Subject: Air-operated butterfly valve for DN50 lines

Hello,

We run water, heating and process lines and need an air-operated butterfly valve that a control room can open and shut, and that a fitter can still work by hand when the air is off. We expect to take 2,000 a year.

It goes between DN50 PN16 flanges (165 mm across, four M16 bolts on 125 mm), with 43 mm between the faces to EN 558 series 20. Flow may come from either side, at up to 16 bar and from -20 to 110 °C. Headroom is short: nothing may stand more than 550 mm above the pipe's centre line. One person lifts it into place, so keep it under 12 kg.

Plant air is unfiltered, at 5 to 8 bar. Control is 24 V DC. If the power fails, the valve must stay as last ordered.

Hand working must need no tools and no more than 100 N at the hand. The valve must stay wherever it is left, also half open. In automatic work, nothing that people take hold of may turn. Expect somebody to heave with 200 N at either end of travel.

The valve must show open or shut at a glance, without power. It must also report each end of travel through a volt-free contact for 10 A at 250 V. We bring cables in through two G3/4 glands. Some units go where vapour can gather, so the switch enclosure needs flameproof joints to IEC 60079-1. We will arrange certification later.

Our stores hold drives and accessories of several makes, so the joints must follow ISO 5211, VDI/VDE 3845 and NAMUR.

The maker is a valve works with its own machine shop. Its hobbing machine cuts plain cylindrical gears only.

Regards,
Plant engineering

## Design

**1. Loads first**
- Shut at 16 bar, the 52 mm waterway puts 2,124 mm² × 1.6 MPa = 3.4 kN on the disc.
- I estimate 24.2 Nm to turn the disc in its seat, still to be measured. With a quarter in hand, the air drive needs 30 Nm at 5 bar.
- The other cases are 8 bar of air and a 200 N heave by hand.

**2. One spindle, four units**
Valve, hand gear, air drive and switch box stand on one axis, joined by standard faces, so each can be changed alone. A hand drive on top of the actuator would take the place of the VDI/VDE 3845 accessories, so it goes below. The dome's top is 128 + 106 + 87 + 33 + 39 + 51 + 30 = 474 mm above the pipe's axis. Nothing stands higher; the regulator's knob ends at 439 mm.

**3. A valve that the pipe bolts hold**
- A body with threaded lugs would add metal and nobody asks to remove one pipe alone. I use a thin ring with four slotted ears, cast in 304 stainless.
- The EPDM seat grips a rib inside the ring. It stands 1 mm proud at each face, so it also seals the flanges. The disc's rim presses 0.8 mm into it.
- The 12 mm stem, of 420 stainless, runs in a 15 mm long bush on each side of the waterway: 1.7 kN / (12 × 15) = 9.4 MPa.
- A 5 mm cross pin holds the disc. At 45 Nm it sees 45,000 / 12 / 19.6 = 191 MPa in shear, so it is cold-drawn bar, good for 0.577 × 400 = 231 MPa.

**4. Air both ways, no spring**
- A spring return would move the valve when the control fails. Two opposed pistons, driven both ways, leave it where it is.
- Each 63 mm piston gives 1.87 kN at 6 bar. Two racks on a 12 mm pitch radius make 45 Nm, or 37 Nm at 5 bar, before friction. The stroke is 18.85 mm.
- In hardened and tempered bar that yields at 600 MPa, or 345 MPa in shear, the stem's 9 mm square yields at about 0.208 × 9³ × 345 MPa = 52 Nm, and 8 bar would give 60 Nm. A filter regulator set to 6 bar cleans the air and keeps a jammed disc from twisting the stem.
- A cam on the pinion meets an M6 stop bolt at each end, 11 mm off the axis: 4.1 kN, or about 250 MPa on the 16.5 mm² of its tip that bears.

**5. A worm that steps aside**
- A plain lever at 100 N would be only 0.24 m long, but the flow could throw it and it would not hold half open. A worm holds, but one always in mesh would also lock out the air drive.
- So the worm shaft runs in two eccentrics joined by a U-shaped lever. A quarter turn draws the worm back 4.65 mm from teeth that overlap by 4 mm, which leaves 0.65 mm clear. The handwheel then stands still.
- In mesh the eccentrics stand 15° from dead centre, so the separating force has a lever of 1 mm, not 3.8. A sprung pull pin locks both positions.
- The ratio is 28:1, seven turns for the quarter. The lead angle of 4.4° is below the friction angle of about 6° for greased steel.
- The hob cuts no throat, so the wheel has plain helical teeth with a small contact patch. It is therefore 42CrMo4 with hardened teeth.
- A 200 N heave gives 200 × 0.102 × 28 × 0.42 = 240 Nm, with the worm at 42% efficiency, the best I expect. On the actuator's M6 bolts that would be 22 kN, far too much. Two M10 screws in the gear housing stop the wheel itself: 240 / 0.021 = 11.4 kN, or about 280 MPa on the 40 mm² of the tip that bears on the wheel.

**6. Signals that switch real current**
- Proximity sensors don't carry 10 A. Two 16 A microswitches do, tripped by cams about 5° before each end. The cams sit on 96 splines and set in 3.75° steps.
- The cover closes metal to metal over a turned spigot. Above its O-ring the joint is 12.5 mm long, with 0.08 mm play on the diameter.
- The cover has its own short indicator shaft, which drops into a slot in the switch shaft. It lifts off without disturbing cams or wires.
- The two terminal strips are turned 30° each way to point at the shaft, so every clamp has room for its wires.

**7. Control that remembers**
A 5/2 solenoid valve with two coils keeps its last position without current. It is joined by two 8 mm tubes, so the installer can fix it where there is room. The actuator also has a NAMUR pad for a valve bolted on directly.

**Making, at 2,000 a year**
- Valve body and disc: investment cast, with machining stock on the fits.
- Gear housing and cover, switch base and cover: gravity die cast in A356, with draft. A sand core forms the cable entries' well.
- Actuator body: 6063 extrusion, one section sawn to 124 mm, then bored and anodised.
- Caps and pistons: die cast in A380. The rack blends into the piston with a 6 mm radius.
- Worm, wheel and pinion: turned from 42CrMo4 bar, then thread cut or hobbed, with room for the hob to run out.
- Stem, shafts, eccentrics and pull pin: turned. Clutch lever: bent rod.
- Handwheel: pressed sheet, welded to a turned hub.
- Brackets: laser cut and bent, with holes clear of the bends.
- Seat and cap seals: rubber moulded. Dome, indicators, cams and rack pads: injection moulded.
- Bought: bushes, O-rings, fasteners, switches, terminal strips, regulator, solenoid valve, vent valve (still to be chosen) and fittings.

**Assembly**
1. Press in the stem bushes, fold in the seat, push in the disc, drive in the stem, pin it and peen the pin.
2. Fit eccentrics, wheel, worm, lever and drive shaft into the gear housing. Close it, add stop screws, pull pin and handwheel, and bolt it to the valve.
3. Put the pistons into the actuator. Push the pinion up while they stand back, then turn it to draw them in. Fit bush, circlip, caps and stop bolts.
4. Bolt the actuator on with everything shut. Set its stops and the gearbox's to the same angles.
5. Hang the regulator on its plate first, as the switch box will hide the bolts; later they come out with the box's cover off. Screw the bracket's feet and the plate to the actuator. Wire the switch box at the bench, bolt it with its bridge between the feet and set the cams.
6. Fit the tubes and test for leaks. Pack the lockable vent valve with the unit.

**Check against the brief**
The slipping hub and the vent valve asked for below aren't drawn yet in the model that follows, and hold up its release.
- Flange fit, 43 mm between faces: met; the ears' 20 mm slots clear M16 bolts on 125 mm. The seat's extra 1 mm a side is squeezed by the flanges.
- 16 bar, either way: to be tested.
- -20 to 110 °C: to be tested. The stem's back-up O-ring is EPDM, like the seat, with silicone grease, as NBR is doubtful in water above 100 °C. The bush above it is solid bronze, as the oil in a sintered one would swell EPDM. For the same reason the buyer must be asked what the process lines carry.
- 550 mm headroom: met, 474 mm.
- Under 12 kg: estimated at 9.2 kg, to be weighed.
- Drive from 5 bar: 37 Nm before friction against 30 Nm, to be tested. On 8 bar air the regulator must stay at 6, but it can be turned up to 8.5, so its knob needs a lock.
- Stays put when power fails: met while there is air. If the air fails too, only friction holds the disc, so the buyer must say whether the air outlasts a power cut.
- 100 N by hand: 24.2 / (28 × 0.32 × 0.091) = 30 N at the middle of the rim, with the worm at 32% efficiency, so met if the estimated torque holds. No tools are needed.
- Stays where left by hand: to be tested under vibration.
- Handwheel still in automatic work: met, with the worm 0.65 mm clear. Nothing stops somebody letting air in with the worm in mesh, so the order of working must be taught. A lockable valve that vents the drive must come with each unit, for the installer to fit between the regulator and the solenoid valve; without it the disc can jump when the worm is drawn back. It isn't in the model yet, and must be added before release.
- 200 N heave at the ends: missed for now. The stop screws' 280 MPa is above the 210 MPa or so of soft stainless, so a harder grade must be named, also for the actuator's stop bolts with their 250 MPa; the teeth, at 8.5 kN, are the greater doubt. Between the stops nothing limits the torque, so a jammed disc must not be forced. The handwheel needs a slipping hub, set by test between the 24.2 / (28 × 0.32) = 2.7 Nm of normal work and the 52 / (28 × 0.42) = 4.4 Nm that twists the stem. A heave then puts no more than 52 / 0.028 = 1.9 kN on the teeth; whether their small contact patch bears that must be worked out. The hub's friction parts, their wear and how they hold their setting have still to be worked out.
- Visible position: met from all four sides. With one row of words the mask would hide them from the side, so the rotor has a second row above the first, a quarter turn on, with its own mask windows at the sides. The windows look 9 mm high from front and back, and 7.5 mm from the sides. The regulator would hide the word from behind if it stood higher, so it ends at 439 mm, below the dome's foot at 444 mm. Its bowl therefore hangs behind the actuator, and must come off before the far piston can.
- 10 A contacts: met, 16 A.
- G3/4 entries and 24 V DC control: met.
- Unfiltered air: met by the filter regulator, once the installer has piped it to the solenoid valve.
- Flameproof joints: the cover's joint has the sizes above. Its length is just the 12.5 mm required, so the spigot must grow by its tolerances. At the shaft a 12 mm bush would leave 11.7 mm of path, less than the cover's 12.5 mm. Both hubs therefore take two 15 mm bushes, with 14.7 mm of path each and an O-ring between the two; to be certified. The solenoid coils are ordinary ones and must stay out of vapour areas. With tubes under half a metre they can't, so units for such areas need certified coils, which the model still lacks.
- Standard joints: VDI/VDE 3845 met, with M5 holes at 80 × 30 mm and a shaft 20 mm high. ISO 5211 met at the valve and on the gear cover, which has a 35 mm recess, as an actuator with a spigot won't sit on a flat face. NAMUR met: the pad has both diagonal pairs of screw holes, as a valve may need either.

design.py (build123d, millimetres) builds the pieces and their assembly, and ends with product, the parts list, where each made piece names the folder of its shop programs. Part 1 of 3:

FILE: design.py
"""Wafer butterfly valve DN50 with declutchable worm gearbox, rack-and-pinion air actuator and limit switch box.
The pipe runs along y, the spindle along z. Drawn shut, with the worm in mesh."""
from collections import namedtuple
from math import acos, asin, atan, cos, degrees, hypot, pi, radians, sin, tan

from build123d import *


Holes = namedtuple("Holes", "spots way d depth pitch run_out", defaults=[0, 2.5])  # like holes; with a pitch they are tapped, and drilled run_out pitches deeper
UP, DOWN, LEFT, RIGHT, NEAR, FAR = (0, 0, 1), (0, 0, -1), (-1, 0, 0), (1, 0, 0), (0, -1, 0), (0, 1, 0)
STANDING = (Align.CENTER, Align.CENTER, Align.MIN)
CUT = Mode.SUBTRACT


def polar(r, angle, *z):
    return (r * cos(radians(angle)), r * sin(radians(angle)), *z)


def circle_of(d, z, first=45):
    return [polar(d / 2, first + 90 * k, z) for k in range(4)]


def corners(a, b):
    return [(-a, -b), (a, -b), (a, b), (-a, b)]


# Heights of the stack
PIPE_Z, VALVE_TOP_Z, GEAR_JOINT_Z, ACTUATOR_Z, BRIDGE_Z = 66, 194, 245, 300, 420
TRAVEL = 90
PLAY, TIGHT = 0.04, 0.03  # comes off a running shaft; off the hole for a pin of stock size
F05, F07, F05_SPIGOT = 50, 70, 35  # ISO 5211 bolt circles and register
SHEET, PLATE_T = 1.9, 3.04  # brackets, regulator plate; each is bent to a radius of its thickness
CAST_DRAFT, DIE_DRAFT, MOULD_DRAFT, CAST_FILLET = 1.5, 1.5, 1, 1.5
LEAD_IN, LEAD_SLOPE = 0.7, 30  # at each bore that an O-ring enters
STEM_LEAD, TANG_LEAD = (0.7, 2), (0.4, 1.2)  # depth and length of the cone on a shaft that is pushed through an O-ring
SEAL_CORD, THIN_CORD = 1.5, 1.25  # O-rings in a groove, and behind a bush

# Valve body: wafer DN50 PN16, EN 558 series 20; origin on the pipe's axis
FACE_TO_FACE, RING_R = 43, 44
RIB_R, LIP_R, LIP_DEPTH = 31, 38, 4  # the rib that the seat grips
EAR_AT, EAR_W, EAR_T = 63.5, 30, 5
EAR_SLOT, EAR_SLOT_W = (55, 63.5), 20  # clears M16 bolts on 125
WEB_X, WEB_Z, NECK_RIB = 36, 53, 14.5
NECK = [(7, 13), (12.5, 4.5)]  # a quarter of its section
NECK_TOP, FLANGE_D, FLANGE_T = VALVE_TOP_Z - PIPE_Z, 72, 8
LABEL_W, LABEL_Z = 26, 91
FRAME_H, FRAME_T, FRAME_W, FRAME_L = 1.5, 2.5, 22, 31  # raised frame for a tag on each side of the ring
BUSH_D, BUSH_L, LOWER_BUSH_Z = 14, 15, -47.5  # stem bushes
FLANGE_RECESS = Holes([(0, 0, NECK_TOP)], DOWN, F05_SPIGOT + 0.1, 3)  # ISO 5211 F05
GLAND_Z, STEM_CORD = NECK_TOP - FLANGE_RECESS.depth, 2.5
STEM_GLAND = Holes([(0, 0, GLAND_Z)], DOWN, 16, BUSH_L + 3.5)  # the top bush, pressed flush, and the O-ring under it
STEM_RELIEF = Holes(STEM_GLAND.spots, DOWN, BUSH_D + 0.5, GLAND_Z + LOWER_BUSH_Z)  # the middle bush drops through it to its seat
STEM_BORE = Holes(STEM_GLAND.spots, DOWN, BUSH_D, GLAND_Z - LOWER_BUSH_Z)  # the lowest bush stands on its floor
FLANGE_HOLES = Holes(circle_of(F05, NECK_TOP), DOWN, 7, FLANGE_T)  # ISO 5211 F05

# Seat, disc and stem
BORE_R, SEAT_PROUD, SEAT_FLAT = 26, 1, 24.5
DISC_SQUEEZE, DISC_T, DISC_HUB = 0.8, 5, 18
STEM_D, STEM_FOOT, STEM_GRIP = 12, LOWER_BUSH_Z + 1, 0.6
STEM_SQUARE, STEM_RISE = 9, 12  # ISO 5211 square
DISC_BORE = Holes([(0, 0, SEAT_FLAT + DISC_SQUEEZE)], DOWN, STEM_D, 2 * (SEAT_FLAT + DISC_SQUEEZE))
DISC_PIN_Z, DISC_PIN_D, DISC_PIN_HEAD = 8, 5, (6, 0.7)
DISC_PIN_HOLE = Holes([(0, -DISC_HUB / 2, DISC_PIN_Z)], FAR, DISC_PIN_D - TIGHT, DISC_HUB)
STEM_PIN_HOLE = Holes([(0, -STEM_D / 2, DISC_PIN_Z)], FAR, DISC_PIN_HOLE.d, STEM_D)

# Worm drive 28:1; the lead angle of 4.4 degrees locks itself
WORM_MODULE, PRESSURE_ANGLE, WHEEL_TEETH, WHEEL_BACKLASH = 2, 20, 28, 0.35
WORM_D, WORM_THREAD, WORM_END_D = 26, 20, 18
WORM_SHIFT = 0.15  # its thread lies against the flanks that shut the valve
LEAD = pi * WORM_MODULE
LEAD_ANGLE = degrees(atan(WORM_MODULE / WORM_D))
WHEEL_R = WORM_MODULE * WHEEL_TEETH / 2 / cos(radians(LEAD_ANGLE))
THROW, CLUTCH_SWING, OFF_CENTRE = 3.8, 90, 15  # in mesh the eccentrics stand near dead centre; they carry the worm 0.65 clear of the teeth
OFFSET = polar(THROW, -OFF_CENTRE)  # the worm's axis from the eccentrics', in y and z
CLUTCH_Y, CLUTCH_Z = -WHEEL_R - WORM_D / 2 - OFFSET[0], -18
WORM_Y, WORM_Z = CLUTCH_Y + OFFSET[0], CLUTCH_Z + OFFSET[1]

# Gear housing and cover; origin on the spindle, in their joint
GEAR_X, GEAR_BACK, GEAR_STEP, WORM_BOX_X, GEAR_FRONT = 45, 44, -23, 40, -68
GEAR_DEPTH, GEAR_WALL, BELLY_R, GEAR_FOOT_D = 45, 5, 24, 82
GEAR_FOOT = VALVE_TOP_Z - GEAR_JOINT_Z
GEAR_SPIGOT = 2.5  # ISO 5211 F05
HUB_D, HUB_SEAT, HUB_SEAT_D = 30, -33, 41
THRUST_X, THRUST_PAD = 27, (-66, -25)  # pads for the eccentrics' flanges
ECCENTRIC_D, ECCENTRIC_FLANGE = {"front": 24, "rear": 28}, (34, 3)
COVER_BOLTS = [(-33, -62), (33, -62), (36.5, 35.5), (-36.5, 35.5)]
DOWELS = [(33.5, -21), (-33.5, -24)]
PLUNGER_X, STOP_PIN_R, STOP_PIN = -32, 17.5, (5, 12)
COVER_TAPS = Holes([(*p, 0) for p in COVER_BOLTS], DOWN, 6, 14, 1)
HOUSING_DOWELS = Holes([(*p, 0) for p in DOWELS], DOWN, 4 - TIGHT, 7.5)
PLUNGER_WAY = Holes([(PLUNGER_X, CLUTCH_Y, 0)], DOWN, 5.1, 6)
GEAR_STOP_X, GEAR_STOP_WALL, GEAR_STOP_FACE, GEAR_STOP_L = 21, 27, 12, 40  # end stops that keep a hand's force off the actuator
GEAR_STOP_TAPS = Holes([(x, GEAR_BACK - 2, WORM_Z) for x in (-GEAR_STOP_X, GEAR_STOP_X)], NEAR, 10, GEAR_BACK - GEAR_STOP_WALL, 1.5)
GEAR_STOP_SEATS = Holes([(x, y + 3, z) for x, y, z in GEAR_STOP_TAPS.spots], NEAR, 20, 3)
FOOT_TAPS = Holes(circle_of(F05, GEAR_FOOT), UP, 6, 12, 1)  # ISO 5211 F05
WHEEL_SEAT = Holes([(0, 0, HUB_SEAT + 1)], DOWN, 37, 1)
HOUSING_BORE = Holes([(0, 0, HUB_SEAT)], DOWN, HUB_D, HUB_SEAT - GEAR_FOOT + GEAR_SPIGOT)
FRONT_BORE = Holes([(-WORM_BOX_X, CLUTCH_Y, CLUTCH_Z)], RIGHT, ECCENTRIC_D["front"], 2 * WORM_BOX_X)
REAR_BORE = Holes(FRONT_BORE.spots, RIGHT, ECCENTRIC_D["rear"], WORM_BOX_X - THRUST_X + 2)
THRUST_FACES = Holes([(-THRUST_X, CLUTCH_Y, CLUTCH_Z)], RIGHT, ECCENTRIC_FLANGE[0] + 0.6, 2 * THRUST_X)
INNER_MOUTHS = [Holes([(way[0] * THRUST_X, CLUTCH_Y, CLUTCH_Z)], way, ECCENTRIC_D[end], WORM_BOX_X - THRUST_X) for end, way in (("front", RIGHT), ("rear", LEFT))]
STOP_PIN_HOLE = Holes([(-WORM_BOX_X, CLUTCH_Y, CLUTCH_Z - STOP_PIN_R)], RIGHT, STOP_PIN[0] - TIGHT, WORM_BOX_X - THRUST_X + 3)
COVER_T, COLUMN_D, PEDESTAL_W, PEDESTAL_T = 11, 35, 70, 11
PEDESTAL_TOP = ACTUATOR_Z - GEAR_JOINT_Z
PEDESTAL_RIB, RIB_FOOT, FRONT_RIB_FOOT = 6, 41, 48
COVER_HOLES = Holes([(*p, 0) for p in COVER_BOLTS], UP, 6.6, COVER_T)
COVER_DOWELS = Holes(HOUSING_DOWELS.spots, UP, 4.03, 7.5)
COVER_BORE = Holes([(0, 0, 0)], UP, HUB_D, 9)
COLUMN_BORE = Holes([(0, 0, PEDESTAL_TOP)], DOWN, 22, PEDESTAL_TOP)
PEDESTAL_RECESS = Holes(COLUMN_BORE.spots, DOWN, FLANGE_RECESS.d, FLANGE_RECESS.depth)  # ISO 5211 F05, for an actuator with a spigot
PLUNGER_TAP = Holes([(PLUNGER_X, CLUTCH_Y, COVER_T)], DOWN, 10, COVER_T, 1)
PEDESTAL_HOLES = Holes(circle_of(F05, PEDESTAL_TOP), DOWN, 6.6, PEDESTAL_T)  # ISO 5211 F05

# Worm wheel and drive shaft, in the housing's heights
WHEEL_W, WHEEL_BOSS_D, WHEEL_FOOT, WHEEL_TOP, WHEEL_FLOAT = 18, 36, -46, 8.5, 0.3
HUB_GROOVES = (-42.5, 3.5)
STOP_FACE_END, STOP_FACE_RELIEF = 23, 30  # each stop face ends over solid metal, and falls away across the cut tooth
DRIVE_D, KEY, KEY_SINK = 18, (6, 25), 3.5  # DIN 6885 key
KEYWAY_TOP = DRIVE_D / 2 + KEY[0] - KEY_SINK + 0.3
DRIVE_SQUARE, DRIVE_RISE = 14, 14  # ISO 5211 square
SOCKET_DEPTH = STEM_RISE + 1

# Eccentrics, lever and worm shaft; their own z runs outward along the shaft from the spindle
ECCENTRIC_END, LEVER_X = 54, 47
ECCENTRIC_GROOVE, SHAFT_GLAND = 36, 1.8  # for the O-ring round each, and the one behind the rear bush
SHAFT_D, JOURNAL_D, JOURNAL_END, SHAFT_END = 14, 10, 34, 146
SHAFT_BUSH = {"front": (JOURNAL_D, 12, 10), "rear": (SHAFT_D, 16, 10)}
THRUST_T, END_PLAY = 1.5, 0.8  # thrust washers; the play takes up the bent lever's width
WORM_L = 2 * (THRUST_X - ECCENTRIC_FLANGE[1] - THRUST_T) - END_PLAY
WORM_PIN_AT, WHEEL_PIN_AT, CROSS_PIN = 16.5, 126, 4  # the handwheel's pin goes through its boss, where a punch passes the rim
LEVER_D, LEVER_BEND_R, LEVER_DROP, LEVER_KINK, LEVER_LEG, LEVER_REACH = 6.35, 10, 40, 22, 30, 23
LEVER_END = {"front": 3, "rear": 6}  # the floor of each leg's hole, from the axis

# Pull pin; origin in the cover's top
INDEX_DEPTH, PLUNGER_D, PLUNGER_LIFT, PLUNGER_COLLAR, PLUNGER_STEM = 4.5, 5, 4.5, (6.8, 2), 4
GUIDE_D, GUIDE_H, GUIDE_FOOT, GUIDE_ROOF = 14, 4.5, 1 - COVER_T, 1.5
GUIDE_FLATS, GUIDE_GROOVE = 12, (2.3, 1.3, 5.7)  # spanner flats; start, width and diameter of the groove for the stem's O-ring
KNOB_D, KNOB_NECK, KNOB_FOOT, KNOB_UNDER, KNOB_TOP = 18, 10, 8, 15, 20.5
KNOB_TAP, KNOB_STUD = Holes([(0, 0, KNOB_FOOT)], UP, 3, 7.5, 0.5), 6
PLUNGER_TIP, COLLAR_TOP = CLUTCH_Z + ECCENTRIC_D["rear"] / 2 - INDEX_DEPTH + 0.5 - COVER_T, PLUNGER_COLLAR[1] - COVER_T
PLUNGER_SPRING = (0.6, 5.8, GUIDE_ROOF - COLLAR_TOP, 14)  # wire, outside, fitted and free length
GUIDE_BORES = [Holes([(0, 0, GUIDE_FOOT)], UP, d + 0.3, top - GUIDE_FOOT)
               for d, top in ((PLUNGER_STEM, GUIDE_H), (PLUNGER_SPRING[1], GUIDE_ROOF), (PLUNGER_COLLAR[0], COLLAR_TOP + PLUNGER_LIFT))]

# Handwheel, pressed from sheet; its own z points to the gearbox
HANDWHEEL_X, HANDWHEEL_TURN, HANDWHEEL_R, RIM_R, RIM_Z = -134, -6, 102, 11, -11
HANDWHEEL_T, CENTRE_R, WINDOW_R, SPOKE_W, SPOKE_RIB = 2.28, 34, 80, 24, (8, 3)
GRIP_R, GRIP_DEPTH, GRIP_PITCH = 14, 2, 15
HUB_SIZES = (30, 12, 38, 4, 24, 12)  # boss, flange and pilot: diameter and length of each

# Actuator body; origin on the spindle, at the height of the bore
BORE_D, ACT_L, ACT_W, ACT_FOOT, ACT_SHOULDER, ACT_TOP, RIDGE_X = 63, 124, 72, -41, 39, 46, 23.5
PAD_X, PAD_TOP, PAD_FOOT = 48, 8, -36.5
BORE_Z = ACTUATOR_Z - ACT_FOOT
ACT_SECTION = [(-ACT_W / 2, ACT_FOOT, 3), (ACT_W / 2, ACT_FOOT, 1), (ACT_W / 2 + 1, PAD_FOOT - 1.5, 1), (PAD_X, PAD_FOOT, 1), (PAD_X, PAD_TOP, 1.5), (ACT_W / 2, PAD_TOP + 1.5, 2), (ACT_W / 2, ACT_SHOULDER, 2),
               (RIDGE_X + 1.5, ACT_SHOULDER, 1), (RIDGE_X, ACT_TOP, 2), (-RIDGE_X, ACT_TOP, 2), (-RIDGE_X - 1.5, ACT_SHOULDER, 1), (-ACT_W / 2, ACT_SHOULDER, 2)]
CAP_SCREWS = corners(27.5, 31)
CYLINDER = {end: Holes([(0, end * ACT_L / 2, 0)], (0, -end, 0), BORE_D, ACT_L) for end in (-1, 1)}
PORT_Y, PORT_Z, STOP_Y, STOP_Z, CHANNEL = 12, -14, 11, 28.5, (29.5, -21.5)
CAP_TAPS = {end: Holes([(x, end * ACT_L / 2, z) for x, z in CAP_SCREWS], (0, -end, 0), 6, 15.5, 1) for end in (-1, 1)}
PORTS = Holes([(PAD_X, y, PORT_Z) for y in (-PORT_Y, PORT_Y)], LEFT, 13.16, 12.5, 1.337, 1.6)  # G1/4, NAMUR pad
NAMUR_TAPS = Holes([(PAD_X, y, PORT_Z + z) for z in (16, -16) for y in (-PORT_Y, 0, PORT_Y)], LEFT, 5, 7, 0.8)  # NAMUR: a valve's two screws on either diagonal, and two coding holes
OPEN_PASSAGE = Holes(PORTS.spots[:1], LEFT, 4, 23)  # to the middle room
AIR_CHANNEL = Holes([(CHANNEL[0], -ACT_L / 2, CHANNEL[1])], FAR, 3.5, ACT_L)  # to both end rooms
SHUT_SLOPE, SHUT_L = 31, 21.5
SHUT_WAY = (-cos(radians(SHUT_SLOPE)), 0, -sin(radians(SHUT_SLOPE)))
SHUT_PASSAGE = Holes([(CHANNEL[0] - SHUT_L * SHUT_WAY[0], PORT_Y, CHANNEL[1] - SHUT_L * SHUT_WAY[2])], SHUT_WAY, 3, SHUT_L)  # to the channel
STOP_TAPS = Holes([(ACT_W / 2, y, STOP_Z) for y in (-STOP_Y, STOP_Y)], LEFT, 6, 29, 1)
TOP_TAPS = Holes([(x, y, ACT_TOP) for x, y in corners(15, 40)], DOWN, 5, 10.5, 0.8)  # VDI/VDE 3845, 80 x 30
F05_TAPS = Holes(circle_of(F05, ACT_FOOT), UP, 6, 9, 1)  # ISO 5211 F05
F07_TAPS = Holes(circle_of(F07, ACT_FOOT), UP, 8, 11, 1.25)  # ISO 5211 F07
CAM_ROOF, PINION_BORE_D = 32.3, 30
PINION_BORE = Holes([(0, 0, ACT_FOOT)], UP, PINION_BORE_D, CAM_ROOF - ACT_FOOT)
UPPER_SEAT = Holes([(0, 0, ACT_TOP)], DOWN, BUSH_D, 12.7)  # an O-ring lies between its floor and the bush
UPPER_WAY = Holes(UPPER_SEAT.spots, DOWN, 12.8, ACT_TOP - CAM_ROOF)

# End caps; their own z points outward
CAP_T, CAP_STEP, CAP_DOME, CAP_DOME_R, CAP_WALL = 6, 1.2, 18, 32, 2.8
CAP_SEAL_R, CAP_CORD, CAP_LOOP, CAP_SLOT = 33.2, 2, 4.2, 3  # the seal is moulded to go round bore and channel
CAP_HOLES = Holes([(*p, 0) for p in CAP_SCREWS], UP, 6.6, CAP_T)

# Pistons, and the pinion with its stop cam
MODULE, PINION_TEETH, PINION_BACKLASH, PINION_W, PINION_NECK, PINION_D = 1.5, 16, 0.12, 24, 20, 12
PINION_R = MODULE * PINION_TEETH / 2
STROKE = PINION_R * radians(TRAVEL)
PISTON_Y, PISTON_L, PISTON_PLAY, PISTON_WEB, PISTON_SPIGOT = 26, 15, 0.4, 5, (24.5, 27.5, 6)
PISTON_CORD, PISTON_GROOVE, GUIDE_RING = 3.5, (8.4, 4.4, 3), (2, 4.15, 1.5)  # grooves: start, width, and depth from the bore
RACK_L, RACK_BACK, RACK_DRAFT, RACK_WEB, SHOE = 49, 17.5, 0.8, 5, (24, 29, 14)
RACK_ROOT, ROOT_CORE = 6, (15, 6, 2)  # the rack's blend into the web, and the dimple that cores it from behind: place, radius, depth
RACK_GAPS = [-PISTON_Y - k * pi * MODULE for k in range(-2, 6)]
PAD_AT, PAD_SIZE, PAD_PEG = -38, (12, 14), (3, 3, 8)  # peg: diameter, length, spacing
PAD_SEAT = SHOE[1] + PAD_AT * tan(radians(RACK_DRAFT))
PEG_HOLES = Holes([(PAD_SEAT + 0.1, 0, PAD_AT + s * PAD_PEG[2] / 2) for s in (-1, 1)], LEFT, PAD_PEG[0], PAD_PEG[1] + 0.6)
PINION_FOOT, JOURNAL_TOP, CONE_TOP = ACT_FOOT + 0.5, -26.5, -20  # the cone covers the socket's corners, and clears the hob
PINION_TOP, PINION_FLATS, FLATS_Z, SLOT = ACT_TOP + 20, 10, 52, 4  # VDI/VDE 3845: 20 high, slot 4 x 4
LOWER_GROOVE, LOWER_RING_Z, CLIP_GROOVE = (-39.3, 2), -35.7, (ACT_TOP + 2, 11.5, 1.1)
CAM_R, CAM_FACE, CAM_Z, CAM_TOP = 14.5, 7, 26, CAM_ROOF - 0.3
BEACON_GRIP, BEACON = 6, (21, 9, 14, 1.8)  # indicator cap: skirt radius and height, top radius, wall

# Brackets; origin on the spindle, in the actuator's top
BRACKET_W, BRIDGE_Y, BRIDGE_LEG, FOOT_Y, FOOT_H = 50, 29.5, 21, 50, 29
BRIDGE_H = BRIDGE_Z - BORE_Z - ACT_TOP
JOIN_X, JOIN_Z, JOIN_SLOT, BRIDGE_HOLE = 17, 20, (10, 21.5), 22
PLATE_Y, PLATE_W, PLATE_H, PLATE_TOE = 70, 76, 88, 34.5  # the heads of the regulator's bolts clear the switch box
PLATE_SLOTS, PLATE_SLOT_W, PLATE_SLOT_Z, PLATE_BOLT_Z = (-21, -7, 7, 21), 8, (30, 56), 77

# Flameproof switch box; origin on the spindle, in the joint, which closes metal to metal
BOX_R, BOX_RIM, BOX_WALL_R, BOX_DEPTH, BOX_WALL, BOX_LEGS = 60, 7, 56.5, 23, 5, 39
BOX_Z = BRIDGE_Z + BOX_LEGS
SPIGOT_D, SPIGOT_H, SPIGOT_PLAY, SPIGOT_GROOVE, ROOM_R = 97, 16, 0.08, 1, 45  # IEC 60079-1: a flame path of 12.5 above the O-ring, gap under 0.15
NOSE_W, NOSE_Y, NOSE_ROOT, SIDE_ENTRY_X, SIDE_ENTRY_Y = 37, -87, -31.5, -36.5, -56
LUG_ANGLE, LUG_AT, LUG_W, LID_RIB_W = -60, 53, 16, 14
BOX_HUB, BOX_BUSH_L = (21, -43, -13), 15  # diameter, foot, top; each bush gives a flame path of 14.7
ENTRY_SINK = 1.5  # the seats, under the cast faces
ENTRY_THREAD = (26.44, 16.5, 1.814)
FRONT_ENTRY = Holes([(0, NOSE_Y + ENTRY_SINK, -BOX_DEPTH)], FAR, *ENTRY_THREAD)._replace(depth=ENTRY_THREAD[1] + 1)  # tapped through into the well, so that no fin cuts the cable
SIDE_ENTRY = Holes([(SIDE_ENTRY_X + ENTRY_SINK, SIDE_ENTRY_Y, -BOX_DEPTH)], RIGHT, *ENTRY_THREAD, 10)  # drilled on into the front entry's well
ENTRY_SEATS = [Holes([tuple(Vector(h.spots[0]) - Vector(h.way) * depth)], h.way, 37, depth) for h, depth in ((FRONT_ENTRY, 2), (SIDE_ENTRY, 15))]  # clear a gland's hexagon
EARTH_Y, EARTH_Z, EARTH_RIB = -77, -22, (5.5, 11)  # the rib keeps the hole blind; it runs up to the joint
EARTH_TAP = Holes([(NOSE_W / 2 + EARTH_RIB[0] + EARTH_Z * tan(radians(CAST_DRAFT)), EARTH_Y, EARTH_Z)], (-cos(radians(CAST_DRAFT)), 0, sin(radians(CAST_DRAFT))), 4, 6.3, 0.7)
LUG_HOLES = Holes(circle_of(2 * LUG_AT, 0, LUG_ANGLE), DOWN, 5.5, BOX_RIM)
LEG_TAPS = Holes(circle_of(F05, -BOX_LEGS), UP, 6, 10, 1)
SHAFT_SEAT = Holes([(0, 0, BOX_HUB[2])], DOWN, BUSH_D, BOX_HUB[2] - BOX_HUB[1])
LID_SHOULDER, LID_H, LID_TOP_R, LID_WALL, LID_NOSE_H = 32, 51, 36, 7.5, 6
LID_BORE = Holes([(0, 0, 0)], UP, SPIGOT_D, SPIGOT_H + 0.5)
LID_HUB = (27, 27 + SHAFT_SEAT.depth)  # foot and top; it rises into the indicator
LID_SEAT = Holes([(0, 0, LID_HUB[0])], UP, BUSH_D, SHAFT_SEAT.depth)  # bushes as in the base
DOME_R, DOME_WALL, DOME_FLANGE, DOME_EAR_AT, DOME_EAR_R, DOME_SEAL = 30, 2, (35, 3), 38, 5.5, (32.3, 1.5)
LID_TAPS = Holes(LUG_HOLES.spots, UP, 5, 10.5, 0.8)
DOME_TAPS = Holes(circle_of(2 * DOME_EAR_AT, LID_H), DOWN, 4, 8, 0.7)
DOME_CUP = (8.4, 6)  # round each screw's head: bore, height
MASK_R, ROTOR_R, SHELL_WALL, MASK_FLANGE = 27.5, 25, 1.6, (29.6, 56.4, 1.5)
WINDOW_ROWS = [(90, 4, 13), (0, 14.5, 22)]  # angle, foot and top: front and back below, the sides above
GATE_FLAT = 0.5  # room for the mask's gate mark
LID_SKIN = [(BOX_R - 0.5, 0), (BOX_R - 1.5, LID_SHOULDER), (LID_TOP_R, LID_H - 0.5)]
LID_SLOPE = atan((LID_H - 0.5 - LID_SHOULDER) / (BOX_R - 1.5 - LID_TOP_R))
NAME_PLATE, STUD_R, STUD = (LUG_ANGLE - 8, LUG_ANGLE + 98, 41, 55, 0.46), 52, (2, 4)  # angles, radii, thickness

# Inside the switch box
SWITCH_SHAFT_D, SHAFT_FLAT, SHAFT_TOP, E_CLIP = 12, 4.8, 22, (9, 18.5, 1.1)
SHAFT_FOOT = BORE_Z + PINION_TOP - SLOT + 0.3 - BOX_Z
COUPLING, COUPLING_LEAD, COUPLING_PLAY = 6, 1, 0.3  # the indicator's shaft stays in the lid, and its tang drops so deep into the switch shaft's slot
TANG_WAIST = COUPLING - 0.1  # a second lead-in takes the O-ring over the tang's shoulders
ROTOR_Z, ROTOR_HUB, INDICATOR_TOP = LID_H + 0.6, 18.4, 75
SWITCH_SIZE, SWITCH_HOLES, SWITCH_HINGE = (27.8, 15.9, 10.3), (11.1, -5.15), (-11.5, 8.2)  # V3 microswitch
ROLLER, ROLLER_R, SWITCH_TILT = (14, 3.6), 2.4, 12.3  # its short roller lever: 22.3 over the lower hole when free, trips at 20.7, and is pressed to 19.9
SWITCH_AT, SWITCH_Z = (-4, 27.7), -10
TRIP_R, TRIP_T, TRIP_SINK = 11.3, 5, 1.5
LOBE_R, LOBE_DWELL, LOBE_FLANK, LOBE_EDGE = 14.4, 15, 45, 0.6  # the steep flank trips the switch about 5 degrees before the end of travel
SPLINES, SPLINE_R, SPLINE_H = 96, (8.9, 9.4), 2.5
ROLLER_AT, TRIP_SET = 112.5, 3 * 360 / SPLINES  # where the rollers stand, and how far short of them each lobe's middle stops
STACK_H = 2 * SWITCH_SIZE[2]
CLIP_HEIGHTS = (BOX_HUB[1] - 1.1 - E_CLIP[2], BOX_HUB[2] + 1, SWITCH_Z + STACK_H)
LID_CLIP_HEIGHTS = (LID_HUB[0] - 1.1 - E_CLIP[2], LID_HUB[1] + 1)
TRIP_SPRING = (0.7, 15, STACK_H - 2 * (TRIP_SINK + TRIP_T), 14)  # wire, outside, fitted and free length
TO_EDGE, TO_ROLLER = Vector(SWITCH_AT) - Vector(SWITCH_HINGE) - Vector(polar(LOBE_R - LOBE_EDGE, ROLLER_AT + TRIP_SET - LOBE_DWELL / 2)), Vector(ROLLER)
LEVER_SLOPE = TO_EDGE.get_angle(Vector(RIGHT)) - TO_ROLLER.get_angle(Vector(RIGHT)) - degrees(
    acos((TO_EDGE.length ** 2 + TO_ROLLER.length ** 2 - (ROLLER_R + LOBE_EDGE) ** 2) / (2 * TO_EDGE.length * TO_ROLLER.length)))
SWITCH_TAPS = Holes([(SWITCH_AT[0] + s * SWITCH_HOLES[0], SWITCH_AT[1] + s * SWITCH_HOLES[1], SWITCH_Z) for s in (-1, 1)], DOWN, 3, 5.5, 0.5)

# Wiring of the switch box: the switches' leads lie behind the two terminal strips, the installer's cores before them
LEAD_WIRE, SWITCH_AMPS = "AWG14 PTFE", 16
SWITCH_LUGS, SWITCH_LUG = {"NC": (20.4, 4.5), "COM": (2, -10.7), "NO": (20.4, -1.5)}, (11, 0.5, 4.8)  # the solder lugs' tips, and their size
SOLDER_LAP, SHRINK_L, SHRINK_PAST = 6.5, 9, 3.5  # how far each wire lies on its lug; the sleeve over the joint, and its end beyond the tip
STRIP_AT, STRIP_TURN, STRIP_Z = 28, 30, 15  # each strip points at the shaft, so that no pole faces shaft or wall; on posts, level with the spigot
STRIP_POLES, STRIP_PITCH, POLE_L, POLE_Z = 4, 8, 12.5, 3.4
STRIPS = [Rot(0, 0, -side * STRIP_TURN) * Pos(side * STRIP_AT, 0, STRIP_Z) for side in (-1, 1)]
STRIP_TAPS = Holes([tuple((strip * Pos(s * STRIP_PITCH, 0)).position) for strip in STRIPS for s in (-1, 1)], DOWN, 2.5, 5, 0.45)
P_CLIP, P_CLIP_REACH, P_CLIP_AT = (5, 10, 1.2), 10.5, 27  # bore, width and band; from its screw out to the leads; the screw from the shaft
P_CLIP_Z = P_CLIP[0] / 2 + P_CLIP[2]
P_CLIPS = [Rot(0, 0, a) * Pos(P_CLIP_AT, 0, z) for a, z in ((163, -8.5), (45, STRIP_Z))]  # level with the lower switch's lugs, and with the poles
P_CLIP_TAPS = Holes([tuple(clip.position) for clip in P_CLIPS], DOWN, 4, 8, 0.7)
INNER_EARTH_TAP = Holes([(15, -29, -7.5)], DOWN, 4, 9.5, 0.7)  # beside the entries' well, for a ring terminal

# Air units
REGULATOR_AT, REGULATOR_BOLTS = (14, 130, 440), PLATE_SLOTS[1::2]  # the middle of its ports; its knob ends below the dome
BRACKET_TAPS = Holes([(x - REGULATOR_AT[0], PLATE_Y + PLATE_T - REGULATOR_AT[1], BORE_Z + ACT_TOP + SHEET + PLATE_BOLT_Z - REGULATOR_AT[2]) for x in REGULATOR_BOLTS], FAR, 6, 8, 1)
BOWL_TAP, RING_TAP = Holes([(0, 0, -23)], UP, 30, 6, 1.5), Holes([(0, 0, 32)], DOWN, 30, 8, 1.5)
SOLENOID_AT, SOLENOID_TURN, SOLENOID_BODY = (117, 83, 0), 36, (64, 32, 27)
SOLENOID_OUTLETS = Holes([(-11.5, 0, 13), (11.5, 0, 11)], FAR, PORTS.d, 10, PORTS.pitch)  # G1/4
FITTING_H, TUBE_D, TUBE_IN, TUBE_CUTS = 16, 8, 14, (480, 415)
TUBE_WAYS = [[(120, -12, 309), (163, -8, 263), (188, -4, 205), (195, 0, 145), (185, 8, 85), (157, 26, 34)],
             [(83, 12, 323), (107, 13, 300), (130, 16, 257), (146, 23, 197), (157, 25, 136), (163, 29, 82), (158, 44, 32)]]


# Features that many pieces share; each works on the piece that is being built
def outline(points):
    """A face through corners (u, v) or (u, v, radius)."""
    with BuildSketch() as face:
        Polygon(*[p[:2] for p in points], align=None)
        for u, v, radius in (p for p in points if len(p) == 3):
            fillet(face.vertices().sort_by_distance((u, v, 0))[0], radius)
    return face.sketch


def turn(points, axis=Axis.Z, mode=Mode.ADD):
    """Revolves corners (radius, height) about z or y."""
    revolve((Plane.XZ if axis == Axis.Z else Plane.XY) * outline(points), axis, mode=mode)


def pull(start, end, draft=0, mode=Mode.ADD):
    """Extrudes the last sketch from one height to another, narrowing by the draft."""
    solid = extrude(amount=abs(end - start), taper=draft, mode=Mode.PRIVATE)
    add(Pos(0, 0, start) * (solid if end > start else solid.mirror(Plane.XY)), mode=mode)


def post(spots, d, start, end, draft=0, mode=Mode.ADD):
    with BuildSketch() as round_:
        with Locations(*[p[:2] for p in spots]):
            Circle(d / 2)
    add(round_.sketch.faces())
    pull(start, end, draft, mode)


def drill(*sets):
    for spots, way, d, depth, pitch, run_out in sets:
        with Locations(*[Plane(p, z_dir=way).location for p in spots]):
            Cylinder(d / 2, depth, align=STANDING, mode=CUT)
            if pitch:
                Cylinder((d - pitch) / 2, depth + run_out * pitch, align=STANDING, mode=CUT)


def lead_in(*sets):
    for holes in sets:
        with Locations(*[Plane(p, z_dir=holes.way).location for p in holes.spots]):
            Cone(holes.d / 2 + LEAD_IN, holes.d / 2, LEAD_IN / tan(radians(LEAD_SLOPE)), align=STANDING, mode=CUT)


def blend(piece, radius, where):
    """Rounds the edges that lie wholly where the test holds."""
    fillet([edge for edge in piece.edges() if all(where(edge @ t) for t in (0, 0.5, 1))], radius)


def near(a, b):
    return abs(a - b) < 0.01


def groove(r, start, width, depth):
    turn([(r - depth, start), (r + 1, start), (r + 1, start + width), (r - depth, start + width)], mode=CUT)


def seal_groove(r, start, cord):
    """For an O-ring in a bore of radius r: squeezed by a fifth."""
    groove(r, start, 4 / 3 * cord, 0.8 * cord)


def flats(across, start, end, sides=4):
    """Two or four flats on a shaft."""
    with Locations((0, 0, start)):
        with PolarLocations(across / 2 + 5, sides, 90):
            Box(10, 40, end - start, align=STANDING, mode=CUT)


def rod(d, start, end, edge=0.5):
    turn([(0, start), (d / 2 - edge, start), (d / 2, start + edge), (d / 2, end - edge), (d / 2 - edge, end), (0, end)])


def ring_lead(r, start, cone, waist=0):
    """Of a shaft that is pushed through an O-ring: the cone at its foot, and a second one that far up."""
    depth, length = cone
    again = [(r, start + waist - length), (r - depth, start + waist), (r, start + waist + length)] if waist else []
    return [(r - depth, start), (r, start + length), *again]


def led_rod(d, start, end, cone, waist=0):
    turn([(0, start), *ring_lead(d / 2, start, cone, waist), (d / 2, end - 0.5), (d / 2 - 0.5, end), (0, end)])


def shell_of(r, wall):
    """Half a hollow ball on z = 0."""
    Sphere(r, arc_size1=0, align=None)
    Sphere(r - wall, mode=CUT)


def gear(module, teeth, pitch_r, backlash):
    """Involute outline with a tooth on +x."""
    pressure = radians(PRESSURE_ANGLE)
    base, root, tip = pitch_r * cos(pressure), pitch_r - 1.25 * module, pitch_r + module
    low = base if base > root + 0.3 else root

    def half(r):
        roll = acos(min(base / r, 1))
        return degrees(pi / 2 / teeth - backlash / 2 / pitch_r + tan(pressure) - pressure - tan(roll) + roll)

    with BuildSketch() as wheel:
        with BuildLine():
            for k in range(teeth):
                middle = 360 * k / teeth
                for side in (-1, 1):
                    ThreePointArc(*[polar(r, middle + side * half(r)) for r in (low, (low + tip) / 2, tip)])
                    if low > root:
                        Line(polar(root, middle + side * half(low)), polar(low, middle + side * half(low)))
                CenterArc((0, 0), tip, middle - half(tip), 2 * half(tip))
                CenterArc((0, 0), root, middle + half(low), 360 / teeth - 2 * half(low))
        make_face()
    return wheel.sketch


def rack_gap(module, pitch_at, side):
    """Corners (across, along) of a tooth gap whose floor lies to that side of the pitch line."""
    slope = tan(radians(PRESSURE_ANGLE))
    return [(pitch_at + side * depth, s * (pi * module / 4 - depth * slope)) for depth, s in ((1.25 * module, -1), (1.25 * module, 1), (-1.3 * module, 1), (-1.3 * module, -1))]


# Valve
def valve_body_casting(stock=0):
    half, flange = FACE_TO_FACE / 2 + stock, NECK_TOP - FLANGE_T
    with BuildPart() as body:
        with BuildSketch(Plane.XZ) as web:
            Rectangle(2 * WEB_X, 2 * WEB_Z)
            Polygon((-NECK_RIB, -PIPE_Z), (NECK_RIB, -PIPE_Z), (NECK_RIB, flange), (-NECK_RIB, flange), align=None)
            with PolarLocations(EAR_AT - EAR_W / 2, 4, 45):
                SlotCenterToCenter(EAR_W, EAR_W)
            fillet([v for v in web.vertices() if near(abs(v.Y), WEB_Z)], 7)
            with PolarLocations(sum(EAR_SLOT) / 2, 4, 45):
                SlotCenterToCenter(EAR_SLOT[1] - EAR_SLOT[0], EAR_SLOT_W, mode=CUT)
        extrude(amount=EAR_T, both=True)
        for y in (-EAR_T, EAR_T):  # thins the web, and blends it into the ring
            turn([(RING_R - 0.2, y), (RING_R - 0.2, y / 2, 2), (2 * NECK_TOP, y / 2), (2 * NECK_TOP, y)], Axis.Y, CUT)
        with BuildSketch():
            side = NECK + [(x, -y) for x, y in NECK[::-1]]
            add(outline([(s * x, s * y, CAST_FILLET) for s in (1, -1) for x, y in side]))
        pull(-PIPE_Z, flange)
        with Locations((0, 0, LABEL_Z)):
            Box(LABEL_W, LABEL_W, LABEL_W)
        post([(0, 0)], FLANGE_D, flange, NECK_TOP + stock)
        with BuildSketch(Plane.XZ):
            Circle(RING_R + FRAME_H)
            Rectangle(3 * RING_R, FRAME_L + 2 * FRAME_T, mode=Mode.INTERSECT)
        extrude(amount=FRAME_W / 2 + FRAME_T, both=True)
        Box(3 * RING_R, FRAME_W, FRAME_L, mode=CUT)
        turn([(0, -half), (RING_R, -half), (RING_R, half), (0, half)], Axis.Y)
        blend(body, CAST_FILLET, lambda p: near(p.Z, flange) and hypot(p.X, p.Y) < LABEL_W)
        blend(body, CAST_FILLET, lambda p: near(hypot(p.X, p.Z), RING_R) and abs(p.X) < NECK_RIB and 4.4 < abs(p.Y) < LABEL_W / 2 + 1)
        lip, rib = LIP_R + 0.2 - stock, [(RIB_R - stock, s * (half - LIP_DEPTH)) for s in (-1, 1)]
        turn([(0, -half), (lip, -half), (lip, LIP_DEPTH - half), *rib, (lip, half - LIP_DEPTH), (lip, half), (0, half)], Axis.Y, CUT)
    return body.part


def make_valve_body():
    with BuildPart() as body:
        add(valve_body_casting())
        drill(FLANGE_RECESS, STEM_GLAND, STEM_RELIEF, STEM_BORE, FLANGE_HOLES)
        lead_in(STEM_GLAND)
    return body.part


def make_seat():
    face, rib = FACE_TO_FACE / 2 + SEAT_PROUD, FACE_TO_FACE / 2 - LIP_DEPTH
    with BuildPart() as seat:
        turn([(BORE_R, -face, 4), (LIP_R, -face, 1.5), (LIP_R, -rib), (RIB_R, -rib), (RIB_R, rib), (LIP_R, rib), (LIP_R, face, 1.5), (BORE_R, face, 4)], Axis.Y)
        with BuildSketch(Plane.YZ):  # flats that the disc's hubs press on
            add(outline([(-rib, BORE_R + 1), (-DISC_HUB / 2 - 1, SEAT_FLAT), (DISC_HUB / 2 + 1, SEAT_FLAT), (rib, BORE_R + 1)]))
            mirror(about=Plane.XZ)
        extrude(amount=DISC_HUB / 2 + 1, both=True)
        Cylinder((STEM_D - STEM_GRIP) / 2, 3 * RIB_R, mode=CUT)
    return seat.part


def disc_casting(stock=0):
    r = BORE_R + DISC_SQUEEZE + stock
    with BuildPart() as disc:
        face = [(0, DISC_T / 2 - 0.6), (BORE_R - 3, DISC_T / 2 - 0.6), (BORE_R - 2.4, DISC_T / 2), (r + 1, DISC_T / 2)]
        turn(face + [(x, -y) for x, y in face[::-1]], Axis.Y)
        Cylinder(DISC_HUB / 2, 3 * r)
        top = SEAT_FLAT + DISC_SQUEEZE + stock
        with BuildSketch(Plane.XZ):  # the rim is part of a ball
            Circle(r)
            Rectangle(r, 2 * top, align=(Align.MIN, Align.CENTER), mode=Mode.INTERSECT)
        revolve(axis=Axis.Z, mode=Mode.INTERSECT)
    return disc.part


def make_disc():
    with BuildPart() as disc:
        add(disc_casting())
        drill(DISC_BORE, DISC_PIN_HOLE)
    return disc.part


def make_stem():
    with BuildPart() as stem:
        led_rod(STEM_D - PLAY, STEM_FOOT, NECK_TOP + STEM_RISE, STEM_LEAD)
        flats(STEM_SQUARE - PLAY, NECK_TOP, NECK_TOP + STEM_RISE)
        drill(STEM_PIN_HOLE)
    return stem.part


def make_disc_pin():
    """As peened over at both ends."""
    half = [(DISC_PIN_D / 2, DISC_HUB / 2), (DISC_PIN_HEAD[0] / 2, DISC_HUB / 2), (DISC_PIN_HEAD[0] / 2, DISC_HUB / 2 + DISC_PIN_HEAD[1], 0.5), (0, DISC_HUB / 2 + DISC_PIN_HEAD[1])]
    with BuildPart() as pin:
        turn(half + [(r, -z, *rounded) for r, z, *rounded in half[::-1]])
    return pin.part


# Gearbox
def gear_plan():
    side = [(WORM_BOX_X, GEAR_FRONT, 4), (WORM_BOX_X, GEAR_STEP, 1), (GEAR_X, GEAR_STEP, 3), (GEAR_X, GEAR_BACK, 5)]
    return outline(side + [(-x, y, r) for x, y, r in side[::-1]])


def belly(inset):
    """The housing seen along the worm: flat below, rounded under the worm."""
    front, low = GEAR_FRONT + inset, inset - GEAR_DEPTH
    return Plane.YZ * outline([(front, 9), (front, low, BELLY_R - inset), (2 * GEAR_BACK, low), (2 * GEAR_BACK, 9)])


def gear_room(stock=0):
    """The hollow of the housing, less its bearing boss and thrust pads."""
    wall, pad = THRUST_X + 2, THRUST_X - 1
    side = [(wall, GEAR_FRONT + GEAR_WALL, 3), (wall, GEAR_STEP + 7, 3), (GEAR_X - GEAR_WALL, GEAR_STEP + 7, 4), (GEAR_X - GEAR_WALL, GEAR_STOP_WALL, 4),
            (GEAR_STOP_X - 9, GEAR_STOP_WALL, 3), (GEAR_STOP_X - 9, GEAR_BACK - GEAR_WALL, 4)]
    with BuildPart() as room:
        with BuildSketch():
            add(outline(side + [(-x, y, r) for x, y, r in side[::-1]]))
        pull(stock, -GEAR_DEPTH, CAST_DRAFT)
        extrude(belly(GEAR_WALL), GEAR_X, both=True, mode=Mode.INTERSECT)
        with BuildSketch():
            Circle(HUB_SEAT_D / 2)
            with PolarLocations(F05 / 2 - 4, 4, 45):
                SlotCenterToCenter(8, 13)
        pull(GEAR_WALL - GEAR_DEPTH - 1, HUB_SEAT + WHEEL_SEAT.depth, 2 * CAST_DRAFT, CUT)
        with BuildSketch():
            with Locations(*[(s * (pad + 4), sum(THRUST_PAD) / 2) for s in (-1, 1)]):
                RectangleRounded(8 + 2 * GEAR_DEPTH * tan(radians(CAST_DRAFT)), THRUST_PAD[1] - THRUST_PAD[0], 2)
        pull(-GEAR_DEPTH, stock, CAST_DRAFT, CUT)
    return room.part


def housing_casting(stock=0):
    with BuildPart() as housing:
        with BuildSketch():
            add(gear_plan())
        pull(0, -GEAR_DEPTH - 1, CAST_DRAFT)
        if stock:
            extrude(gear_plan(), stock, taper=CAST_DRAFT)
        extrude(belly(0), 2 * GEAR_X, both=True, mode=Mode.INTERSECT)
        post([(0, 0)], GEAR_FOOT_D, -GEAR_DEPTH, GEAR_FOOT - stock, 2 * CAST_DRAFT)
        post([(0, 0)], F05_SPIGOT + 2 * stock, GEAR_FOOT, GEAR_FOOT - GEAR_SPIGOT - stock, 3 * stock)
        add(gear_room(stock), mode=CUT)
    return housing.part


def make_gear_housing():
    with BuildPart() as housing:
        add(housing_casting())
        drill(WHEEL_SEAT, HOUSING_BORE, FRONT_BORE, REAR_BORE, THRUST_FACES, STOP_PIN_HOLE, COVER_TAPS, HOUSING_DOWELS, PLUNGER_WAY, FOOT_TAPS, GEAR_STOP_SEATS, GEAR_STOP_TAPS)
        lead_in(HOUSING_BORE, *INNER_MOUTHS)
    return housing.part


def gear_cover_casting(stock=0):
    under = PEDESTAL_TOP - PEDESTAL_T
    with BuildPart() as cover:
        with BuildSketch():
            add(gear_plan())
        pull(COVER_T, -stock, CAST_DRAFT)
        post([(0, 0)], COLUMN_D, COVER_T, under)
        for plane, front in ((Plane.XZ, RIB_FOOT), (Plane.YZ, FRONT_RIB_FOOT)):
            with BuildSketch(plane):
                Polygon((-front, COVER_T), (RIB_FOOT, COVER_T), (PEDESTAL_W / 2 - 1.5, under), (1.5 - PEDESTAL_W / 2, under), align=None)
            extrude(amount=PEDESTAL_RIB / 2, both=True)
        blend(cover, 2, lambda p: near(hypot(p.X, p.Y), COLUMN_D / 2) and near(min(abs(p.X), abs(p.Y)), PEDESTAL_RIB / 2))
        fillet(cover.faces().filter_by(Plane.XY).sort_by(Axis.Z)[1].inner_wires()[0].edges(), CAST_FILLET)
        with BuildSketch():
            RectangleRounded(PEDESTAL_W, PEDESTAL_W, 9)
        pull(under, PEDESTAL_TOP + stock, CAST_DRAFT)
    return cover.part


def make_gear_cover():
    with BuildPart() as cover:
        add(gear_cover_casting())
        drill(COVER_BORE, COLUMN_BORE, PEDESTAL_RECESS, COVER_HOLES, COVER_DOWELS, PLUNGER_TAP, PEDESTAL_HOLES)
        lead_in(COVER_BORE)
    return cover.part


def wheel_profile(stock=0):
    """The turned blank, from the bore's foot round to its top; the hubs are ground after hardening."""
    hub, boss, rim, low, high = (HUB_D - PLAY) / 2 + stock, WHEEL_BOSS_D / 2, WHEEL_R + WORM_MODULE, WORM_Z - WHEEL_W / 2, WORM_Z + WHEEL_W / 2
    return [(DRIVE_D / 2, WHEEL_FOOT), (hub - 0.8, WHEEL_FOOT), (hub, WHEEL_FOOT + 0.8), (hub, HUB_SEAT), (boss, HUB_SEAT), (boss, low), (rim, low),
            (rim, high), (boss, high), (boss, -WHEEL_FLOAT), (hub, -WHEEL_FLOAT), (hub, WHEEL_TOP - 0.8), (hub - 0.8, WHEEL_TOP), (DRIVE_D / 2, WHEEL_TOP)]

def quadrant():
    """What is left of the wheel: the teeth that meet the worm, between two stop faces."""
    out, down = polar(WHEEL_R / 2, STOP_FACE_RELIEF)
    side = [(-STOP_FACE_END, GEAR_STOP_FACE), (-STOP_FACE_END - out, GEAR_STOP_FACE - down)]
    with BuildSketch() as kept:
        Polygon((GEAR_STOP_FACE, GEAR_STOP_FACE), *side, (side[1][0], side[1][0]), *[(y, x) for x, y in side[::-1]], align=None)
        Circle(WHEEL_BOSS_D / 2 + 0.5)
        fillet([v for v in kept.vertices() if near(max(v.X, v.Y), GEAR_STOP_FACE) and hypot(v.X, v.Y) < STOP_FACE_END], 8.5)
    return kept.sketch


def make_worm_wheel():
    twist = degrees(WHEEL_W * tan(radians(LEAD_ANGLE)) / WHEEL_R)
    teeth = Pos(0, 0, WORM_Z - WHEEL_W / 2) * Rot(0, 0, -twist / 2) * gear(WORM_MODULE, WHEEL_TEETH, WHEEL_R, WHEEL_BACKLASH).face()
    with BuildPart() as wheel:
        turn([(min(r, WHEEL_BOSS_D / 2 + 1), z) for r, z in wheel_profile()])
        add(Solid.extrude_linear_with_rotation(teeth, (0, 0, 0), (0, 0, WHEEL_W), twist))
        with BuildSketch():
            Circle(1.5 * WHEEL_R)
            add(quadrant(), mode=CUT)
        pull(HUB_SEAT, 0, mode=CUT)
        post([(0, 0)], DRIVE_D, WHEEL_FOOT, WHEEL_TOP, mode=CUT)
        Box(KEYWAY_TOP, KEY[0], 3 * GEAR_DEPTH, align=(Align.MIN, Align.CENTER, Align.CENTER), mode=CUT)
        for z in HUB_GROOVES:
            seal_groove(HUB_D / 2, z, SEAL_CORD)
    return wheel.part


def make_drive_shaft():
    with BuildPart() as shaft:
        rod(DRIVE_D - PLAY, GEAR_FOOT, PEDESTAL_TOP + DRIVE_RISE)
        flats(DRIVE_SQUARE - PLAY, PEDESTAL_TOP - 1, PEDESTAL_TOP + DRIVE_RISE)
        with Locations((0, 0, GEAR_FOOT)):
            Box(STEM_SQUARE, STEM_SQUARE, SOCKET_DEPTH, align=STANDING, mode=CUT)
        drill(Holes([(0, 0, GEAR_FOOT)], UP, STEM_SQUARE, SOCKET_DEPTH + 3))
        with BuildSketch(Plane.YZ.offset(DRIVE_D / 2 - KEY_SINK)):
            with Locations((0, WORM_Z)):
                SlotOverall(KEY[1], KEY[0], rotation=90)
        extrude(amount=KEY[0], mode=CUT)
    return shaft.part


def worm_profile():
    end, tip = WORM_END_D / 2, WORM_D / 2 + WORM_MODULE
    half = [(end, WORM_L / 2), (end, WORM_THREAD / 2 + 1.5), (tip, WORM_THREAD / 2 - 1)]
    return half + [(r, -z) for r, z in half[::-1]]


WORM_PIN_HOLE = Holes([(WORM_END_D / 2, 0, WORM_PIN_AT)], LEFT, CROSS_PIN, WORM_END_D)


def make_worm():
    gap = Plane.XZ * outline(rack_gap(WORM_MODULE, WORM_D / 2, -1))
    one_turn = Solid.sweep(gap.face(), Wire([Edge.make_helix(LEAD, LEAD, WORM_D / 2)]), is_frenet=True)
    with BuildPart() as worm:
        turn([(SHAFT_D / 2, WORM_L / 2), *worm_profile(), (SHAFT_D / 2, -WORM_L / 2)])
        for k in range(-3, 3):  # right-handed, with a gap toward the wheel
            add(Pos(0, 0, k * LEAD + WORM_SHIFT) * Rot(0, 0, 90) * one_turn, mode=CUT)
        drill(WORM_PIN_HOLE)
    return worm.part


SHAFT_PIN_HOLES = Holes([(SHAFT_D / 2, 0, z) for z in (WORM_PIN_AT, WHEEL_PIN_AT)], LEFT, CROSS_PIN, SHAFT_D)


def make_worm_shaft():
    with BuildPart() as shaft:
        rod(SHAFT_D - PLAY, -WORM_L / 2, SHAFT_END)
        rod(JOURNAL_D - PLAY, -JOURNAL_END, 0)
        drill(SHAFT_PIN_HOLES)
    return shaft.part


def eccentric_holes(end):
    """The eccentric's holes. Its own y is upright, and its own x points to the wheel on the front one, away on the rear one."""
    side, r, inner = (1 if end == "front" else -1), ECCENTRIC_D[end] / 2, THRUST_X - ECCENTRIC_FLANGE[1]
    leg, bore = Vector(-side * cos(radians(LEVER_DROP)), -sin(radians(LEVER_DROP))), (side * OFFSET[0], OFFSET[1], inner)
    holes = {"bush": Holes([bore], UP, SHAFT_BUSH[end][1], SHAFT_BUSH[end][2] + SHAFT_GLAND),
             "leg": Holes([tuple(leg * r + (0, 0, LEVER_X))], tuple(-leg), LEVER_D + 0.05, r - LEVER_END[end]),
             "screw": Holes([tuple(leg * (r - 3.3) + (0, 0, ECCENTRIC_END))], DOWN, 4, ECCENTRIC_END - LEVER_X - 1, 0.7)}
    if end == "rear":
        holes["shaft"] = Holes([bore], UP, SHAFT_D + 0.5, ECCENTRIC_END - inner)
        holes["engaged"] = Holes([(0, r, -PLUNGER_X)], NEAR, PLUNGER_D + 0.5, INDEX_DEPTH)
        holes["free"] = Holes([(r, 0, -PLUNGER_X)], LEFT, PLUNGER_D + 0.5, INDEX_DEPTH)
    return holes


def eccentric_profile(end):
    r, flange, inner = ECCENTRIC_D[end] / 2 - PLAY, ECCENTRIC_FLANGE[0] / 2, THRUST_X - ECCENTRIC_FLANGE[1]
    return [(0, ECCENTRIC_END), (r - 0.8, ECCENTRIC_END), (r, ECCENTRIC_END - 0.8), (r, THRUST_X), (flange, THRUST_X), (flange, inner), (0, inner)]


def stop_notch():
    """In the rear eccentric's flange: its ends meet the stop pin."""
    with BuildSketch() as notch:
        with BuildLine() as way:
            CenterArc((0, 0), STOP_PIN_R, -90, -CLUTCH_SWING)
        SlotArc(way.edge(), STOP_PIN[0] + 0.1)
    return notch.sketch


def make_eccentric(end):
    with BuildPart() as eccentric:
        turn(eccentric_profile(end))
        seal_groove(ECCENTRIC_D[end] / 2, ECCENTRIC_GROOVE, SEAL_CORD)
        drill(*eccentric_holes(end).values())
        if end == "rear":
            extrude(stop_notch(), THRUST_X, mode=CUT)
    return eccentric.part


def lever_corners():
    """From the front eccentric round to the rear one, about their axis."""
    kink = Vector(0, *polar(-LEVER_LEG, LEVER_DROP))
    bar = kink + Vector(0, *polar(-LEVER_REACH, LEVER_DROP - LEVER_KINK))
    leg = lambda end, x: [p + (x, 0, 0) for p in (Vector(0, *polar(-LEVER_END[end] - 0.2, LEVER_DROP)), kink, bar)]
    return leg("front", LEVER_X) + leg("rear", -LEVER_X)[::-1]


def make_lever():
    with BuildPart() as lever:
        with BuildLine() as way:
            FilletPolyline(*lever_corners(), radius=LEVER_BEND_R)
        with BuildSketch(Plane(way.line @ 0, z_dir=way.line % 0)):
            Circle(LEVER_D / 2)
        sweep()
    return lever.part


def guide_profile():
    r, thread = GUIDE_D / 2, PLUNGER_TAP.d / 2
    return [(thread - 0.7, GUIDE_FOOT), (thread, GUIDE_FOOT + 0.7), (thread, 0), (r, 0), (r, GUIDE_H - 0.5), (r - 0.5, GUIDE_H)]


def make_plunger_guide():
    with BuildPart() as guide:
        turn([(0, GUIDE_FOOT), *guide_profile(), (0, GUIDE_H)])
        groove(PLUNGER_TAP.d / 2, -2, 2, 0.7)
        drill(*GUIDE_BORES)
        post([(0, 0)], GUIDE_GROOVE[2], GUIDE_GROOVE[0], sum(GUIDE_GROOVE[:2]), mode=CUT)
        flats(GUIDE_FLATS, 0, GUIDE_H, 2)
    return guide.part


def plunger_profile():
    """From the stud for the knob down to the tip; the collar lands on the housing."""
    stud, stem, collar, nose, top = KNOB_TAP.d / 2, PLUNGER_STEM / 2, PLUNGER_COLLAR[0] / 2, (PLUNGER_D - PLAY) / 2, KNOB_FOOT + KNOB_STUD
    return [(stud - 0.4, top), (stud, top - 0.4), (stud, KNOB_FOOT), (stem, KNOB_FOOT), (stem, COLLAR_TOP), (collar, COLLAR_TOP),
            (collar, -COVER_T), (nose, -COVER_T), (nose, PLUNGER_TIP + 0.5), (nose - 0.5, PLUNGER_TIP)]


def make_plunger_pin():
    with BuildPart() as pin:
        turn([(0, KNOB_FOOT + KNOB_STUD), *plunger_profile(), (0, PLUNGER_TIP)])
        groove(KNOB_TAP.d / 2, KNOB_FOOT, 1.1, 0.35)
    return pin.part
